Fence erectors, steel fixers, rescue crews and hire shops need a two-handed bolt cutter that one person can carry and use where there is no power. It cuts bolts, chain, wire and reinforcing mesh. The usual work is mild bar, but hardened chain turns up now and then. Full-size bars are pushed as far into the jaws as they will go.

The tool lives in open vans, in rain and mud, and is used with gloves. It gets a drop of oil at best. Owners regrind the edges and expect to set them again with common spanners. It must fit our customers' van drawers, which give each tool a space 700 mm long and 170 mm wide.

We plan 50,000 a year. The tool sells at the low end of the trade range, so works cost counts.

We are a general hand-tool works with plastics moulding, welding, machining, presses, forging, heat treatment and a paint line. Regular suppliers bring us castings, sintered parts, springs, bar, wire, tube, rubber goods and standard fasteners.

| Need | Target or limit |
|---|---|
| Everyday bar | 10 mm mild steel |
| Occasional bar | 8 mm at 40 HRC, with no piece broken or bent |
| Force on each grip, 10 mm mild bar | 750 N at most |
| Opening at the tips | 15 mm at least |
| Thickness left uncut, handles shut | 0.4 mm at most |
| Take-up after regrinding, at the tips | 0.5 mm at least |
| Life | 20,000 cuts of 10 mm mild bar |
| Length and width, shut | 700 x 170 mm at most |
| Clear space between shut grips | 60 mm at least |
| Mass | 3.0 kg at most |
| Works cost, packed | 14 euros at most |

# The design

## What the bars ask

I estimate the cutting force as section times strength. The 10 mm mild bar takes 78.5 mm² x 450 MPa = 35 kN. Steel of 40 HRC has about 1,250 MPa, but a hard bar snaps before the edges are through, so I count four fifths of that: 50 mm² x 1,000 MPa = 50 kN. Both need test cuts.

With 750 N at each grip, the mild bar needs a force ratio of at least 47. The hard bar sizes the pieces.

## Finding the force ratio in 700 mm

| Choice | Options | Result |
|---|---|---|
| Force | One pair of levers, 700 mm long | About 607 mm of handle over 25 mm of jaw gives 24 to 1, so 1,440 N a hand. Fails. |
| | Ratchet drive | Enough force, but many strokes and more pieces to pay for. |
| | **Jaw levers driven by a toggle** | About 55 to 1 at the bite, in one stroke. |
| Edges | Passing, like scissors | The blades must be held close together sideways, so loose pivots spoil the cut. |
| | **Meeting in one plane** | Stands side play, but needs an exact stop and a way to set the edges. |
| Handles | Solid 20 mm bar | About 0.8 kg more, so about 3.5 kg in all. Fails. |
| | **Forged head with a tube** | 2.7 kg. |

Each jaw turns on a bolt, with its edge ahead and a tail 90 mm behind. The two handles are pinned to the tails and to each other. Closing them drives the centre rivet toward the line between the tails and forces the tails apart.

A 10 mm bar seats about 25 mm ahead of the jaw bolts. When the edges have bitten 1 mm a side, the rivet is 27 mm behind the tail pins. With the hand 415 mm from the rivet, the ratio is 415/27 x 90/25 = 55, so each hand gives 640 N before friction. The ratio rises as the handles close.

When shut, the rivet is still 6.6 mm short of the tail-pin line, so the toggle cannot pass centre and lock.

## Keeping the jaws together

Two straps, two jaws and two handles on five pins make five moving bodies, because the straps act as one. They have two freedoms: 3 x 4 - 2 x 5. One jaw could then turn without the other.

A 6 x 12 mm roller lies half in each jaw and removes the second freedom. Gear teeth on the jaws would do the same but take more machining than two drilled seats. The roller is a stock part, and the straps shut it in.

## Load through the straps and pins

The hard bar seats 20 mm ahead of the bolts, so each tail carries 50 x 20/90 = 11 kN. The straps carry the sum, 61 kN. Each is 34 x 6 mm with a 14 mm hole, so the net stress is 30,500/(20 x 6) = 254 MPa.

Each jaw bolt has a 13.85 mm shank in double shear: 30,500/151 = 202 MPa.

Play would let the cut push the edges apart. The strap holes are therefore 44.7 mm apart. Under load the 0.15 mm of play in each strap and each jaw brings the jaw pivots to 45.0 mm.

## Stopping and setting the edges

Lugs on the heads meet 54.5 mm behind the rivet and leave 0.1 mm between the edges, which is taken up when they are set. Opening ends when the tail bosses meet, after the handles have swung apart by about 120°.

After regrinding, the edges must come closer. A separate adjusting screw would add pieces. Instead each tail bolt has an eccentric of 0.5 mm throw, set with two 13 mm spanners. From the normal setting, the pair closes the tips by 0.7 mm or opens them by 0.25 mm.

The tail nut clamps only the back cheek against the eccentric's end. It doesn't pinch the fork. Its hold on the setting, against 11 kN x 0.5 mm = 5.5 Nm plus the eye's friction, must be worked out and tested.

## Handles that bend before they break

With 750 N acting 350 mm along the tube, the forged spigot sees about 430 MPa at its root. Where the spigot ends, the tube sees 750 x 275/672 mm³ = 307 MPa, against 355 MPa yield. The hard bar asks about 800 N with friction, so 327 MPa; the swaged tube's yield must be checked. The tube stays ductile and the head is hardened, so an abused handle bends in the tube first.

The handles splay 4.2° each, which leaves room for gloved knuckles.

## Materials and processes at 50,000 a year

The cost limit keeps chrome-molybdenum steel to the jaws and calls for one jaw forging that serves both sides. It also favours swaged tube joints, which need no weld or screws.

| Piece | Material | Process, and what it asks of the shape |
|---|---|---|
| Jaw, 2 | 42CrMo4 | Drop forge, machine, quench and temper to 45 HRC, induction-harden the edge to 56 HRC, grind, blacken. 6° draft, 1 mm stock a face, run-out for the bevel cutter. |
| Strap, 2 | C45 | Pierce, emboss, blank, ream, harden, blacken. One thickness, rounded corners, holes clear of the rim. |
| Male and female heads | 23MnB4 | Drop forge, drill, saw the fork, harden in oil, paint. Draft, fillets, straight slot bottoms. |
| Tube, 2 | S355 | Saw flat oval tube, then swage. Bore clears the spigot by 0.7 mm a side beforehand; gentle taper. |
| Jaw bolt, 2; tail bolt, 2 | 23MnB4 | Cold head, roll the thread, harden, blacken. The tail bolt's eccentric is turned. |
| Centre rivet | 23MnB4 | Cold head, induction-harden the shank. The tail stays soft for setting. |
| Grip, 2 | TPE | Injection mould. Parting through the scallops, shallow ridges, cored tip. |

Bought parts are the roller (DIN 5402), M10 and M8 locknuts, heavy washers (DIN 7349) at the jaws and plain washers (ISO 7089) at the tails.

## Order of assembly

1. Slide each tube onto its head, swage and dimple it there, and swage the grip end round.
2. Put the male tongue in the female fork and set the rivet. Paint the handles with the pivot faces masked.
3. Put the jaw bolts through one strap. Add the greased jaws, roller, second strap, washers and nuts. Run each nut down snug, then back it off an eighth of a turn, which leaves 0.19 mm of side play.
4. Fit the jaw tails into the forks with the tail bolts, washers and nuts.
5. With the lugs touching, turn the tail bolts until the edges touch. Tighten their nuts to 15 Nm.
6. Push on the grips, make a test cut and oil the tool.

## Check against the brief

| Target | Verdict |
|---|---|
| 10 mm mild bar | To be tested; it seats 25 mm ahead of the bolts |
| 8 mm hard bar, no damage | To be tested; about 720 N a hand before friction |
| 750 N a grip, mild bar | To be tested; 640 N, or about 710 N with a tenth lost to friction |
| 15 mm opening | Met: about 20 mm |
| 0.4 mm uncut | To be tested; the edges are set to touch, but may stand 0.3 mm apart under load from play alone; jaw and strap flex must be added |
| 0.5 mm take-up | Not met: the eccentrics give 0.6 mm at the tips, counted from edges that touch, but the flats behind the edges meet after about 0.3 mm and must be cut back |
| 20,000 cuts | To be tested; mild bar loads the jaw with 35 x 25 = 875 kN·mm, near the hard bar's 1,000, so its fatigue life must first be worked out, and the jaw strengthened if that falls short |
| 700 x 170 mm | Met: 605 x 145 mm |
| 60 mm between grips | Met: about 73 mm at the closest |
| 3.0 kg | Met: 2.7 kg |
| 14 euros | Not costed; served by the shared jaw forging, swaged tubes and stock roller, but due before release |
| Rain, mud, little oil | Not shown: blackened steel rusts once its oil is gone, so jaws, straps and pivots need a corrosion test or a better coat |

These weak spots stay open:

- The force ratio is lowest at the first bite, where the bar is thickest.
- The jaw is most highly stressed at the roller seat and the hollow behind it. I expect only about 7,000 hard-bar cuts from it, an estimate still to be tested.
- The edges of the strap holes may bed in slightly under the hard bar. That adds play, so the straps' hardness must be set to prevent it.
- A 10 mm bar cut near the tips loads the jaw more than the hard bar does in the throat: 35 x 40 against 50 x 20 kN·mm. The jaw's strength must be checked for this.
- The jaw needs two heat treatments, so body and edge hardness must be checked in every lot.

design.py (build123d, millimetres) builds the pieces and their assembly, and ends with product, the parts list, where each made piece names the folder of its shop programs. Its other words: bodies: what moves as one, the first standing still; joins: how the copies of a body hold; joints: a tree, each at 0 in the pose drawn; stops: copies that meet at the end of a range; loops: pins that close a linkage; order: each copy with the way it comes from, and how far; show: about six seconds of the product at work; stands: false if it is held, hung or bolted down; set: formed after fitting; along: threaded on before the wire is fixed; yearly: how many are made in a year; spec: the ratings, loads, sizes and flows of such a product.

FILE: design.py
"""Centre-cut bolt cutter, 24 inch, shut. X runs from the jaw bolts toward the grips; a jaw's or a head's z = 0 is its middle plane."""
from functools import cache
from math import acos, asin, atan2, cos, degrees, hypot, radians, sin, tan

from build123d import *


# Linkage
PIVOT_Y = 22.5  # the jaws' pivot holes, on x = 0
TAIL_X, TAIL_Y = 90, 30.5  # tail bolts
CENTRE_X = 97  # centre rivet, about 7 short of dead centre
PIVOT_D, PIN_D = 14, 10  # reamed holes for the jaw bolts, and for what turns in the jaws' eyes and the tongue
FRONT_D, BACK_D = 11.5, 8  # reamed holes in the cheeks: the front one for a tail bolt, the back one for that and the rivet
THROW, THROW_ANGLE = 0.5, 30  # the tail bolts' eccentrics, drawn turned inward: from here they close the tips 0.7 or open them 0.25
PLAY, HEAD_PLAY, SIDE_PLAY = 0.15, 0.1, 0.1  # off a pin that turns, off a land that is fast in a head, and beside each face of a jaw
# The straps are short by the play, so that the cut opens the edges to 0.3 only; each bolt sits off centre, as under load
BOLT_Y, STRAP_HOLE_Y = PIVOT_Y - PLAY / 2, PIVOT_Y - PLAY

# Forgings. Outlines are arcs (x, y, radius), anticlockwise, joined by tangents; a negative radius is hollow
DRAFT, EDGE_R, ROOT_R = 6, 1.5, 3
RAMP = 35  # walls of recesses, from upright

# Jaw
JAW_T, FACE_STOCK, EYE_R = 12, 1, 9
EYE_X, EYE_Y = TAIL_X + THROW * cos(radians(THROW_ANGLE)), TAIL_Y - THROW * sin(radians(THROW_ANGLE))
ROLLER_D, SEAT_D, SEAT_Y = 6, 6.2, 0.2  # the roller times the jaws; its seats lie deep, so that it never holds them apart
ROLLER_X = 1.5  # behind the bolts, where the seats stay on it as the jaws rock
LOBE = [(-9, -5.5, -4), (-1, -0.4, 3.5), (3, -0.4, 3.5)]  # forged for the seat's drill, then milled off
RELIEF = (15.5, -1, -8)  # a wide hollow close behind the seat, which takes load off it
JAW_ARCS = [(-40, 1.5, 3), *LOBE, RELIEF, (EYE_X, EYE_Y, EYE_R), (77, 44, -8), (0.5, -7.5, 45), (-21, 2.5, 22)]
NOSE_X = -43
EDGE_END = -10  # stays under the straps with the jaws wide open
EDGE_GAP, LAND, BEVEL = 0.1, 0.3, 30  # gap when shut, width of the edge, angle of each flank
GRIND_STOCK = 0.15
BODY_HRC, EDGE_HRC = 45, 56  # the body is tempered tough, since roller seat, relief and eye are in tension; only the edge is hard
HARD_DEPTH, HARD_W = 3, 6  # the edge's hard zone: under each flank, and back from the edge
HOLLOW_X, HOLLOW_Y, HOLLOW_SLOPE = -11, 14, 14  # forged second bevel: where it ends and meets the face, and its angle
RUNOUT_R = 10  # the bevel runs out under the strap
MARK_AT, MARK_L, MARK_W, MARK_DEPTH, MARK_TURN = (48, 25.5), 31, 13, 1.2, 4  # marking recess
HEEL_ANGLE, HEEL_L = 13, 12  # the lip behind the roller is cut back, so that the jaws can rock

# Strap
STRAP_L, STRAP_W, STRAP_X, STRAP_FRONT_R, STRAP_BACK_R = 74, 34, 1, 10, 3
STRAP_T, STRAP_SINK_D = 6, 15  # the countersink clears the radius under a bolt's head
STRAP_EDGE_R = 0.5  # the outer face rolls over as it is blanked
RIB_L, RIB_W, RIB_H, RIB_R = 17, 6.5, 0.6, 1.5  # between the bolts; an emboss is a thickness wide at least

# Handle heads
FORK_T, WEB_T, SLOT_W, TONGUE_T = 22, 14, 12.4, 12.1
BOSS_R, LUG_X, LUG_R = 10, 151.5, 3.5
ROOT, SPLAY = (161, 30), 4.2  # where the tube starts, and its angle to the centre line
ON_TUBE = Pos(*ROOT) * Rot(0, 0, SPLAY)
COLLAR = [(p.X, p.Y, 3) for p in ((ON_TUBE * Pos(-3, y)).position for y in (-9.5, 9.5))]
HEAD_ARCS = [(CENTRE_X, 0, BOSS_R), (118.5, 0, -11), (134.5, 1, -13), (LUG_X, 1.5, LUG_R), (161.5, 10, -6), *COLLAR,
             (118, 158, -120), (TAIL_X, TAIL_Y, BOSS_R), (84, 13, -8)]
MALE_RECESS = [(80, -12, 8), (170, -12, 8), (170, 0, 8), (162, 23, -6), (145, 48, 8), (131, 48, 8), (93, 36, -20), (80, 8, 8)]
FEMALE_RECESS = [(119, -12, 6), (170, -12, 8), (170, 0, 8), (162, 23, -6), (150, 29, 5), (118, 27, 5)]
SLOT_DEPTH = 11  # from a pin to the bottom of its slot
MALE_SLOT_ANGLE = -35  # the way from the tail bolt to that bottom
TONGUE_R = 12.5  # the tongue is thinned this far round the rivet
SPIGOT_L, SPIGOT_END_R, SPIGOT_ROOT_R = 75, 5, 2
DIMPLE_X, DIMPLE_R, DIMPLE_DEPTH = 55, 6, 1.5  # in the tube's back; it locks into a hollow of the spigot

# Tube: flat oval on the spigot, then tapering to round
TUBE_L, TUBE_D, OVAL_W, TAPER_FROM, TAPER_TO = 375, 20, 24, SPIGOT_L + 2, 220
STOCK_W, STOCK_H, STOCK_WALL = 25, 20, 2  # the flat oval tube that it is swaged from; its bore clears the spigot by 0.7 a side
OVAL_H, OVAL_WALL, ROUND_WALL = 19, 2.2, 2.35  # the wall thickens as it is swaged

# Grip. Its sections are ellipses: outer end (x, y), inner end (x, y), half height
GRIP_AT = 281
GRIP_SQUEEZE = 1.2  # the bore is this much under the tube
GRIP_ROWS = [(-3, 11, 2, -11, 11), (4, 14.5, 8.5, -13.5, 13.5), (10.5, 16.5, 15.5, -15, 15), (17, 13.5, 22, -13, 13),
             (25, 13, 29, -12, 12), (34, 13, 36, -12, 12), (43, 13.5, 43, -13.5, 12.5), (51, 13.5, 51, -12.5, 12.5),
             (58, 14, 58, -12.5, 12.5), (66, 14, 66, -14, 12.5), (74, 14.5, 74, -12.5, 12.5), (82, 15, 82, -13, 12.5),
             (90, 15, 90, -15, 12.5), (96, 14.5, 99, -13.5, 12), (100.5, 14.5, 108, -12.5, 11.5), (104, 13.5, 115, -13, 9.5),
             (107, 11.5, 119, -11, 7), (111, 8.5, 120.5, -6, 3.5)]
RIDGE_X, RIDGE_PITCH, RIDGES, RIDGE_ANGLE = 47, 6, 9, 45
RIDGE_L, RIDGE_R, RIDGE_H, RIDGE_SINK = 28, 2, 1, 0.5  # round beads, whose ends sink into the grip's sides
CORE_D, CORE_L, CORE_TIP_Y, CORE_TIP_D = 16.5, 21, -4.5, 6  # cores the tip beyond the tube

# Bolts: across flats, head height, lands (diameter, where it ends), thread, length
JAW_GRIP = JAW_T + 2 * SIDE_PLAY + 2 * STRAP_T  # the locknut sets the side play: run down snug, then backed off an eighth of a turn
TAKE_UP = 1  # the shank ends this far inside the rear strap, so that the washer never meets its shoulder
HEAD_GAP = 0.5  # under the heads of tail bolts and rivet: room for a thick forging and its coat
FORK_GRIP = HEAD_GAP + (FORK_T + SLOT_W) / 2  # their shoulders sit on the milled side of the back cheek, and cannot pinch the fork
CHEEK_T, ECCENTRIC_L, BACK_LAND_L = (FORK_T - SLOT_W) / 2, SLOT_W + 0.4, 3.5
JAW_BOLT = (18, 7.5, [(PIVOT_D - PLAY, JAW_GRIP - TAKE_UP)], 10, 42)
TAIL_BOLT = (13, 5.3, [(FRONT_D - HEAD_PLAY, FORK_GRIP), (BACK_D - HEAD_PLAY, FORK_GRIP + BACK_LAND_L)], 8, 36)
NECK_R, TIP_CHAMFER, PITCH, THREAD_RUNOUT = 0.2, 0.8, {10: 1.5, 8: 1.25}, 2  # the run-out is in pitches
RIVET_HEAD_D, RIVET_HEAD_H, RIVET_HEAD_R = 13, 3, 2.5
WASHER_M10, WASHER_M8 = (10.5, 25, 4), (8.4, 16, 1.6)  # DIN 7349, ISO 7089: bore, outside, thickness
NUT_M10, NUT_M8 = (10, 16, 8.4, 11.4), (8, 13, 6.8, 9.2)

MID = JAW_BOLT[-1] - JAW_GRIP / 2  # the middle plane above the floor
FAR = 100  # reach of cuts that run out of a piece
STANDING, HANGING = (Align.CENTER, Align.CENTER, Align.MIN), (Align.CENTER, Align.CENTER, Align.MAX)


def outline(arcs):
    """The face inside arcs that are joined by their common tangents."""
    tangents = []
    for (x0, y0, r0), (x1, y1, r1) in zip(arcs, arcs[1:] + arcs[:1]):
        way = atan2(y1 - y0, x1 - x0) + asin((r0 - r1) / hypot(x1 - x0, y1 - y0))
        tangents.append(Edge.make_line((x0 + r0 * sin(way), y0 - r0 * cos(way)), (x1 + r1 * sin(way), y1 - r1 * cos(way))))
    bends = [Edge.make_tangent_arc(a @ 1, a % 1, b @ 0) for a, b in zip(tangents, tangents[1:] + tangents[:1])]
    return Face(Wire([edge for pair in zip(tangents, bends) for edge in pair]))


def recess(mouth, depth, radius):
    """A hollow below z = 0, with sloping walls and a rounded foot."""
    with BuildPart() as pad:
        extrude(mouth, depth, taper=RAMP)
        fillet(pad.edges().group_by(Axis.Z)[-1], radius)
        mirror(about=Plane.XY, mode=Mode.REPLACE)
    return pad.part


def crest(half):
    """The edges where the drafted sides of a half forging meet its top."""
    sides = [f for f in half.faces() if abs(f.normal_at().Z - sin(radians(DRAFT))) < 0.01]
    edges = [e for f in sides for e in f.edges()]
    return [e for e in edges if e.center().Z > 0.1 and edges.count(e) == 1]


@cache
def jaw_forging():
    top = JAW_T / 2 + FACE_STOCK
    with BuildPart() as jaw:
        extrude(outline(JAW_ARCS), top, taper=DRAFT)
        with BuildSketch() as mouth:
            with Locations((HOLLOW_X, 0)):
                RectangleRounded(FAR / 2, FAR / 2, 8, align=(Align.MAX, Align.CENTER))
        with Locations(Pos(0, HOLLOW_Y, JAW_T / 2) * Rot(HOLLOW_SLOPE, 0, 0) * Pos(0, 0, JAW_T / 2)):
            add(recess(mouth.face(), JAW_T / 2, ROOT_R), mode=Mode.SUBTRACT)
        fillet([e for e in jaw.faces().sort_by(Axis.Z)[-1].edges() if e not in crest(jaw)], EDGE_R)
        fillet(crest(jaw), EDGE_R)
        with BuildSketch() as mouth:
            SlotOverall(MARK_L, MARK_W, rotation=MARK_TURN)
        with Locations((*MARK_AT, top)):
            add(recess(mouth.face(), FACE_STOCK + MARK_DEPTH, EDGE_R), mode=Mode.SUBTRACT)
        mirror(about=Plane.XY)
    return jaw.part


def make_jaw():
    slope, edge = tan(radians(BEVEL)), EDGE_GAP / 2
    with BuildPart() as jaw:
        add(jaw_forging())
        split(bisect_by=Plane.XY.offset(JAW_T / 2), keep=Keep.BOTTOM)
        split(bisect_by=Plane.XY.offset(-JAW_T / 2))
        with BuildSketch():  # inner face, heel, roller seat and the two holes
            Polygon((-FAR, edge), (-FAR, -FAR), (HEEL_L, -FAR), (HEEL_L, edge + HEEL_L * tan(radians(HEEL_ANGLE))), (0, edge), align=None)
            with Locations((ROLLER_X, SEAT_Y)):
                Circle(SEAT_D / 2)
            with Locations((0, PIVOT_Y)):
                Circle(PIVOT_D / 2)
            with Locations((EYE_X, EYE_Y)):
                Circle(PIN_D / 2)
        extrude(amount=JAW_T, both=True, mode=Mode.SUBTRACT)
        with BuildPart(mode=Mode.PRIVATE) as bevel:
            with BuildSketch(Plane.YZ.offset(EDGE_END)):
                Polygon((edge, LAND / 2), (edge + JAW_T, LAND / 2 + JAW_T * slope), (edge, JAW_T), align=None)
            extrude(amount=-FAR)
            with Locations((EDGE_END, edge, LAND / 2 + GRIND_STOCK)):
                Cone(0, RUNOUT_R, RUNOUT_R * slope, align=STANDING)
        add([bevel.part, bevel.part.mirror(Plane.XY)], mode=Mode.SUBTRACT)
    return jaw.part


def make_strap():
    """Stands on z = 0, with its outer face up."""
    with BuildPart() as strap:
        with BuildSketch() as plate:
            with Locations((STRAP_X, 0)):
                Rectangle(STRAP_W, STRAP_L)
            fillet(plate.vertices().group_by(Axis.X)[0], STRAP_FRONT_R)
            fillet(plate.vertices().group_by(Axis.X)[-1], STRAP_BACK_R)
        extrude(amount=STRAP_T)
        fillet(strap.edges().group_by(Axis.Z)[-1], STRAP_EDGE_R)
        for z, mode in ((STRAP_T, Mode.ADD), (0, Mode.SUBTRACT)):
            with BuildSketch(Plane(origin=(STRAP_X, 0, z))):
                RectangleRounded(RIB_W + 2 * RIB_H, RIB_L + 2 * RIB_H, RIB_R + RIB_H)
            extrude(amount=RIB_H, taper=45, mode=mode)
        with Locations((0, STRAP_HOLE_Y, STRAP_T), (0, -STRAP_HOLE_Y, STRAP_T)):
            CounterSinkHole(PIVOT_D / 2, STRAP_SINK_D / 2, counter_sink_angle=90)
    return strap.part


def dimple(radius):
    """A ball about the centre of the dent in the tube's back."""
    return Pos(DIMPLE_X, 0, DIMPLE_DEPTH - OVAL_H / 2 - DIMPLE_R) * Rot(0, 90, 90) * Solid.make_sphere(radius)


@cache
def head_forging(male):
    with BuildPart() as spigot:
        with BuildSketch(Plane.YZ.offset(-4)):
            SlotOverall(OVAL_W - 2 * OVAL_WALL, OVAL_H - 2 * OVAL_WALL)
        extrude(amount=SPIGOT_L + 4)
        fillet(spigot.edges().group_by(Axis.X)[-1], SPIGOT_END_R)
        hollow = dimple(DIMPLE_R + OVAL_WALL)
        add([hollow, hollow.mirror(Plane.XY)], mode=Mode.SUBTRACT)
    with BuildPart() as head:
        extrude(outline(HEAD_ARCS), FORK_T / 2, taper=DRAFT)
        with Locations((0, 0, FORK_T / 2)):
            add(recess(outline(MALE_RECESS if male else FEMALE_RECESS), (FORK_T - WEB_T) / 2, ROOT_R), mode=Mode.SUBTRACT)
        fillet([e for e in head.edges().group_by(Axis.Z)[-1] if e not in crest(head)], EDGE_R)
        fillet(crest(head), EDGE_R)
        mirror(about=Plane.XY)
        collar = head.part
        add(ON_TUBE * spigot.part)
        fillet(new_edges(collar, ON_TUBE * spigot.part, combined=head.part), SPIGOT_ROOT_R)
    return head.part


def slot_bottom(male):
    """A frame on the bottom of the fork's slot; its x points into the metal."""
    return (Pos(TAIL_X, TAIL_Y) * Rot(0, 0, MALE_SLOT_ANGLE) if male else Pos(CENTRE_X, 0)) * Pos(SLOT_DEPTH, 0)


def make_head(male):
    """The male head's front is up; the female head is turned over in the tool, so its front is down."""
    with BuildPart() as head:
        add(head_forging(male))
        with Locations((LUG_X, 0)):  # the stop face
            Box(4 * LUG_R, FAR, FAR, align=(Align.CENTER, Align.MAX, Align.CENTER), mode=Mode.SUBTRACT)
        with Locations(slot_bottom(male)):
            Box(FAR, FAR, SLOT_W, align=(Align.MAX, Align.CENTER, Align.CENTER), mode=Mode.SUBTRACT)
        if male:
            with Locations(*[(CENTRE_X, 0, side * (TONGUE_T + FORK_T) / 2) for side in (1, -1)]):
                Cylinder(TONGUE_R, FORK_T, mode=Mode.SUBTRACT)
        for at, front, back in (((TAIL_X, TAIL_Y), FRONT_D, BACK_D), ((CENTRE_X, 0), PIN_D, PIN_D if male else BACK_D)):
            with Locations(at):
                Cylinder(front / 2, FORK_T, align=STANDING if male else HANGING, mode=Mode.SUBTRACT)
                Hole(back / 2)
    return head.part


def make_male_head():
    return make_head(True)


def make_female_head():
    return make_head(False)


def tube_body(oval_wall, round_wall):
    oval = SlotOverall(OVAL_W - 2 * oval_wall, OVAL_H - 2 * oval_wall, mode=Mode.PRIVATE)
    disc = Circle(TUBE_D / 2 - round_wall, mode=Mode.PRIVATE)
    with BuildPart() as body:
        sections = [Plane.YZ.offset(TAPER_FROM) * oval, Plane.YZ.offset(TAPER_TO) * disc]
        extrude(sections[0], -TAPER_FROM)
        loft(sections)
        extrude(sections[1], TUBE_L - TAPER_TO)
    return body.part


def make_tube():
    """Along x from the head's collar, as swaged: tight on the spigot and its root radius, dimpled, and tapered for the grip."""
    outside, inside = tube_body(0, 0) - dimple(DIMPLE_R), tube_body(OVAL_WALL, ROUND_WALL) - dimple(DIMPLE_R + OVAL_WALL)
    with BuildPart() as tube:
        add(outside - inside)
        fillet(tube.faces().sort_by(Axis.X)[0].inner_wires()[0].edges(), SPIGOT_ROOT_R)
    return tube.part


def smooth(rows, steps=3):
    """More rows between the given ones, on a Catmull-Rom curve through them."""
    rows = [rows[0], *rows, rows[-1]]
    return [[b + t * (c - a + t * (2 * a - 5 * b + 4 * c - d + t * (3 * (b - c) + d - a))) / 2 for a, b, c, d in zip(*rows[k:k + 4])]
            for k in range(len(rows) - 3) for t in (i / steps for i in range(steps))] + [rows[-1]]


def ridge(body, x, face):
    """A bead that crosses the body's upper (1) or lower (-1) face at x."""
    path = []
    for along, proud in ((-RIDGE_L / 2, -RIDGE_SINK), (0, RIDGE_H), (RIDGE_L / 2, -RIDGE_SINK)):
        above = Vector(x, 0, face * FAR) + Vector(along, 0).rotate(Axis.Z, face * RIDGE_ANGLE)
        point, normal = body.find_intersection_points(Axis(above, (0, 0, -face)))[0]
        path.append(point + normal * (proud - RIDGE_R))
    arc = Edge.make_three_point_arc(*path)
    return Solid.sweep(Face(Wire.make_circle(RIDGE_R, Plane(arc @ 0, z_dir=arc % 0))), arc)


@cache
def grip_body():
    """The grip without its bore. The ridges slant the same way on both faces, so either hand takes the same grip."""
    with BuildPart() as grip:
        for x0, y0, x1, y1, half in smooth(GRIP_ROWS):
            across = Vector(x0 - x1, y0 - y1)
            with BuildSketch(Plane(((x0 + x1) / 2, (y0 + y1) / 2), x_dir=across, z_dir=across.cross(Vector(0, 0, 1)))):
                Ellipse(across.length / 2, half)
        loft()
        add([ridge(grip.part, RIDGE_X + k * RIDGE_PITCH, face) for k in range(RIDGES) for face in (1, -1)])
    return grip.part


def grip_core(stem=10):
    """The bore, a shoulder for the tube's end, and the hollow of the tip."""
    floor = Plane.YZ.offset(TUBE_L - GRIP_AT)
    with BuildPart() as core:
        with BuildSketch(floor):
            Circle(CORE_D / 2)
        with BuildSketch(floor.offset(CORE_L)):
            with Locations((CORE_TIP_Y, 0)):
                Circle(CORE_TIP_D / 2)
        loft()
        with BuildSketch(floor):
            Circle((TUBE_D - GRIP_SQUEEZE) / 2)
        extrude(amount=GRIP_AT - TUBE_L - stem)
    return core.part


def make_grip():
    with BuildPart() as grip:
        add(grip_body())
        add(grip_core(), mode=Mode.SUBTRACT)
    return grip.part


def hexagon(flats, height):
    """Stands on z = 0, its top corners turned off at 30 degrees."""
    corner = flats / 2 / cos(radians(30))
    with BuildPart() as block:
        with BuildSketch(Plane.XZ):
            Polygon((0, 0), (flats, 0), (flats, height - flats / 2 * tan(radians(30))), (flats / 2, height), (0, height), align=None)
        revolve()
        with BuildSketch():
            RegularPolygon(corner, 6)
        extrude(amount=height, mode=Mode.INTERSECT)
    return block.part


def roll_blank(thread):
    """The diameter on which a thread is rolled."""
    return thread - 0.65 * PITCH[thread]


def thread_start(lands, thread):
    return lands[-1][1] + THREAD_RUNOUT * PITCH[thread]


def make_bolt(flats, head, lands, thread, length):
    """A pivot bolt with plain lands; the origin is under the head."""
    start = thread_start(lands, thread)
    with BuildPart() as bolt:
        add(hexagon(flats, head))
        for d, end in (*lands, (roll_blank(thread), start)):
            Cylinder(d / 2, end, align=HANGING)
        with Locations((0, 0, -start)):
            Cylinder(thread / 2, length - start, align=HANGING)
        fillet(bolt.edges().filter_by(GeomType.CIRCLE).filter_by_position(Axis.Z, 0, 0), NECK_R)
        chamfer(bolt.edges().sort_by(Axis.Z)[0], TIP_CHAMFER)
    return bolt.part


def make_jaw_bolt():
    return make_bolt(*JAW_BOLT)


def make_tail_bolt():
    """The jaw's eye turns on an eccentric between the two lands. Its nut, at 15 Nm, clamps the back cheek against the eccentric's end."""
    with BuildPart() as bolt:
        add(make_bolt(*TAIL_BOLT))
        with BuildSketch(Plane(origin=(THROW, 0, -FORK_GRIP))):
            Circle(FRONT_D)
            Circle((PIN_D - PLAY) / 2, mode=Mode.SUBTRACT)
        extrude(amount=ECCENTRIC_L, mode=Mode.SUBTRACT)
    return bolt.part


def make_rivet():
    """As set, its tail filling the back cheek; the origin is under the front head."""
    with BuildPart() as rivet:
        Cylinder((PIN_D - PLAY) / 2, FORK_GRIP, align=HANGING)
        Cylinder(BACK_D / 2, FORK_GRIP + CHEEK_T, align=HANGING)
        with Locations((0, 0, RIVET_HEAD_H / 2), (0, 0, -FORK_GRIP - CHEEK_T - RIVET_HEAD_H / 2)):
            Cylinder(RIVET_HEAD_D / 2, RIVET_HEAD_H)
        ends = rivet.edges().filter_by(GeomType.CIRCLE).sort_by(Axis.Z)
        fillet([ends[0], ends[-1]], RIVET_HEAD_R)
    return rivet.part


def make_washer(bore, outside, thickness):
    with BuildPart() as washer:
        Cylinder(outside / 2, thickness, align=STANDING)
        Hole(bore / 2)
    return washer.part


def make_locknut(thread, flats, body, height):
    with BuildPart() as nut:
        add(hexagon(flats, body))
        with Locations((0, 0, body)):
            Cone(0.47 * flats, 0.4 * flats, height - body, align=STANDING)
        Hole(thread / 2)
    return nut.part


def make_roller():
    with BuildPart() as roller:
        Cylinder(ROLLER_D / 2, JAW_T)
        chamfer(roller.edges().filter_by(GeomType.CIRCLE), 0.4)
    return roller.part

if __name__ == "__main__":
    jaw, strap, tube, grip = make_jaw(), make_strap(), make_tube(), make_grip()
    jaw_bolt, tail_bolt = make_jaw_bolt(), make_tail_bolt()
    jaw_washer, tail_washer = make_washer(*WASHER_M10), make_washer(*WASHER_M8)
    jaw_nut, tail_nut = make_locknut(*NUT_M10), make_locknut(*NUT_M8)
    up, over = Pos(0, 0, MID), Rot(180, 0, 0)
    pivots = [up * Pos(0, y) for y in (BOLT_Y, -BOLT_Y)]
    tails = [up * Pos(TAIL_X, side * TAIL_Y) * Rot(0, 0, -side * THROW_ANGLE) for side in (1, -1)]
    handles = [up * ON_TUBE, up * over * ON_TUBE]
    assembly = Compound(children=[
        *[up * side * Pos(0, 0, JAW_T / 2 + SIDE_PLAY) * strap for side in (Pos(), over)],  # Strap
        up * jaw,  # Jaw-1
        up * over * jaw,  # Jaw-2
        up * Pos(ROLLER_X, 0) * make_roller(),  # Roller-1
        *[at * Pos(0, 0, JAW_GRIP / 2) * jaw_bolt for at in pivots],  # Jaw bolt
        *[at * over * Pos(0, 0, JAW_GRIP / 2) * jaw_washer for at in pivots],  # Jaw washer
        *[at * over * Pos(0, 0, JAW_GRIP / 2 + WASHER_M10[2]) * jaw_nut for at in pivots],  # Jaw nut
        up * make_male_head(),  # Male head-1
        up * over * make_female_head(),  # Female head-1
        up * Pos(CENTRE_X, 0, FORK_T / 2 + HEAD_GAP) * make_rivet(),  # Rivet-1
        *[at * Pos(0, 0, FORK_T / 2 + HEAD_GAP) * tail_bolt for at in tails],  # Tail bolt
        *[at * over * Pos(0, 0, FORK_T / 2) * tail_washer for at in tails],  # Tail washer
        *[at * over * Pos(0, 0, FORK_T / 2 + WASHER_M8[2]) * tail_nut for at in tails],  # Tail nut
        handles[0] * tube,  # Tube-1
        handles[1] * over * tube,  # Tube-2
        *[at * Pos(GRIP_AT, 0) * grip for at in handles],  # Grip
    ])

# The handles spread until the two tail bosses meet
LINK = hypot(CENTRE_X - TAIL_X, TAIL_Y)
OPEN = 2 * degrees(acos((BOSS_R - SLOT_W / 2 * tan(radians(DRAFT))) / LINK) - acos(TAIL_Y / LINK))
Z, DOWN = [0, 0, 1], [0, 0, -1]
RED, BLACK = "#e0222c paint", "blackened steel"


def thread_of(bolt):
    *_, lands, d, length = bolt
    return [{"male": True, "d": d, "pitch": PITCH[d], "from": [0, 0, -thread_start(lands, d)], "to": [0, 0, -length]}]


def hinge(name, on, moves, x, y, **more):
    return {"name": name, "type": "hinge", "on": on, "moves": moves, "at": [x, y, MID], "axis": Z, **more}


def put(copies, way, travel):
    return {"put": copies, "from": way, "travel": travel}


def along_tube(side):
    return [cos(radians(SPLAY)), side * sin(radians(SPLAY)), 0]


product = {
    "name": "Bolt cutter, 24 inch",
    "yearly": 50000,
    "pieces": {
        "Jaw": {"folder": "jaw", "material": "alloy steel 42CrMo4", "finish": BLACK},
        "Strap": {"folder": "strap", "material": "steel C45", "finish": BLACK},
        # The heads are forged from boron steel, which hardens in oil; the tube is cold-rolled, ductile and not hardened
        "Male head": {"folder": "male_head", "material": "bolt steel 23MnB4", "finish": RED},
        "Female head": {"folder": "female_head", "material": "bolt steel 23MnB4", "finish": RED},
        "Tube": {"folder": "tube", "material": "structural steel S355", "finish": RED, "set": True},
        "Grip": {"folder": "grip", "material": "TPE", "finish": "#2e2f2d plastic"},
        "Jaw bolt": {"folder": "jaw_bolt", "material": "bolt steel 23MnB4", "finish": BLACK, "threads": thread_of(JAW_BOLT)},
        "Tail bolt": {"folder": "tail_bolt", "material": "bolt steel 23MnB4", "finish": BLACK, "threads": thread_of(TAIL_BOLT)},
        "Rivet": {"folder": "rivet", "material": "bolt steel 23MnB4", "finish": RED, "set": True},
        "Roller": {"bought": "cylindrical roller DIN 5402 6 x 12, hardened and ground", "material": "bearing steel 100Cr6", "finish": "steel", "grams": 2.7},
        "Jaw washer": {"bought": "heavy washer DIN 7349 10.5 x 25 x 4", "material": "steel C45", "finish": BLACK, "grams": 12.7},
        "Jaw nut": {"bought": "ISO7040 M10", "finish": BLACK},
        "Tail washer": {"bought": "ISO7089 M8", "finish": BLACK},
        "Tail nut": {"bought": "ISO7040 M8", "finish": BLACK},
    },
    # The jaw bolts are free to turn in their holes, and are counted with the straps
    "bodies": {
        "straps": ["Strap-1", "Strap-2", *[f"Jaw {p}-{k}" for p in ("bolt", "washer", "nut") for k in (1, 2)]],
        "first jaw": ["Jaw-1"],
        "second jaw": ["Jaw-2"],
        "roller": ["Roller-1"],
        "male handle": ["Male head-1", "Tube-1", "Grip-1", "Tail bolt-1", "Tail washer-1", "Tail nut-1"],
        "female handle": ["Female head-1", "Rivet-1", "Tube-2", "Grip-2", "Tail bolt-2", "Tail washer-2", "Tail nut-2"],
    },
    "joins": [["Tube-1", "Male head-1", "crimp"], ["Tube-2", "Female head-1", "crimp"], ["Rivet-1", "Female head-1", "stake"],
              ["Grip-1", "Tube-1", "press"], ["Grip-2", "Tube-2", "press"]],
    "joints": [
        hinge("first jaw", "straps", "first jaw", 0, PIVOT_Y),
        hinge("second jaw", "straps", "second jaw", 0, -PIVOT_Y),
        hinge("roller", "first jaw", "roller", ROLLER_X, 0),
        # To set the edges: slacken both tail nuts, turn the bolts until the edges touch with the lugs shut, and tighten
        hinge("tail", "first jaw", "male handle", EYE_X, EYE_Y),
        {**hinge("handles", "male handle", "female handle", CENTRE_X, 0, range=[0, OPEN], holds_by="hand"), "axis": DOWN},
    ],
    "loops": [{"between": ["second jaw", "female handle"], "at": [EYE_X, -EYE_Y, MID], "axis": Z},
              {"between": ["second jaw", "roller"], "type": "slot", "at": [ROLLER_X, 0, MID], "axis": Z, "along": [0, 1, 0]}],
    "stops": [{"joint": "handles", "at": at, "between": ["Male head-1", "Female head-1"]} for at in (0, OPEN)],
    "order": [
        {"group": "male handle", "steps": [{"put": ["Male head-1"]}, put(["Tube-1"], along_tube(1), SPIGOT_L + 5)]},
        {"group": "handles", "steps": [{"put": ["Female head-1"]}, put(["Tube-2"], along_tube(-1), SPIGOT_L + 5),
                                       put(["@male handle"], [0, 1, 0], 40), put(["Rivet-1"], Z, 40)]},
        {"put": ["Strap-1"]},
        put(["Jaw bolt-1", "Jaw bolt-2"], Z, 50),
        put(["Jaw-1"], DOWN, 40), put(["Jaw-2"], DOWN, 40), put(["Roller-1"], DOWN, 40), put(["Strap-2"], DOWN, 30),
        put(["Jaw washer-1", "Jaw washer-2"], DOWN, 25), put(["Jaw nut-1", "Jaw nut-2"], DOWN, 25),
        put(["@handles"], [1, 0, 0], 40),
        put(["Tail bolt-1", "Tail bolt-2"], Z, 45),
        put(["Tail washer-1", "Tail washer-2"], DOWN, 20), put(["Tail nut-1", "Tail nut-2"], DOWN, 20),
        put(["Grip-1"], along_tube(1), 110), put(["Grip-2"], along_tube(-1), 110),
    ],
    "show": [{"move": {"handles": 110}, "seconds": 2}, {"move": {"handles": 60}, "seconds": 1}, {"move": {"handles": 0}, "seconds": 3}],
    "stands": False,  # held in both hands
    "spec": {"size": [605, 145, None], "grams": 2700, "loads": [{"joint": "handles", "newtons": 750}],
             "work": [{"drive": "handles", "by": "arm", "out": "first jaw", "travel": 12, "newtons": 35000 * 22}]},
}
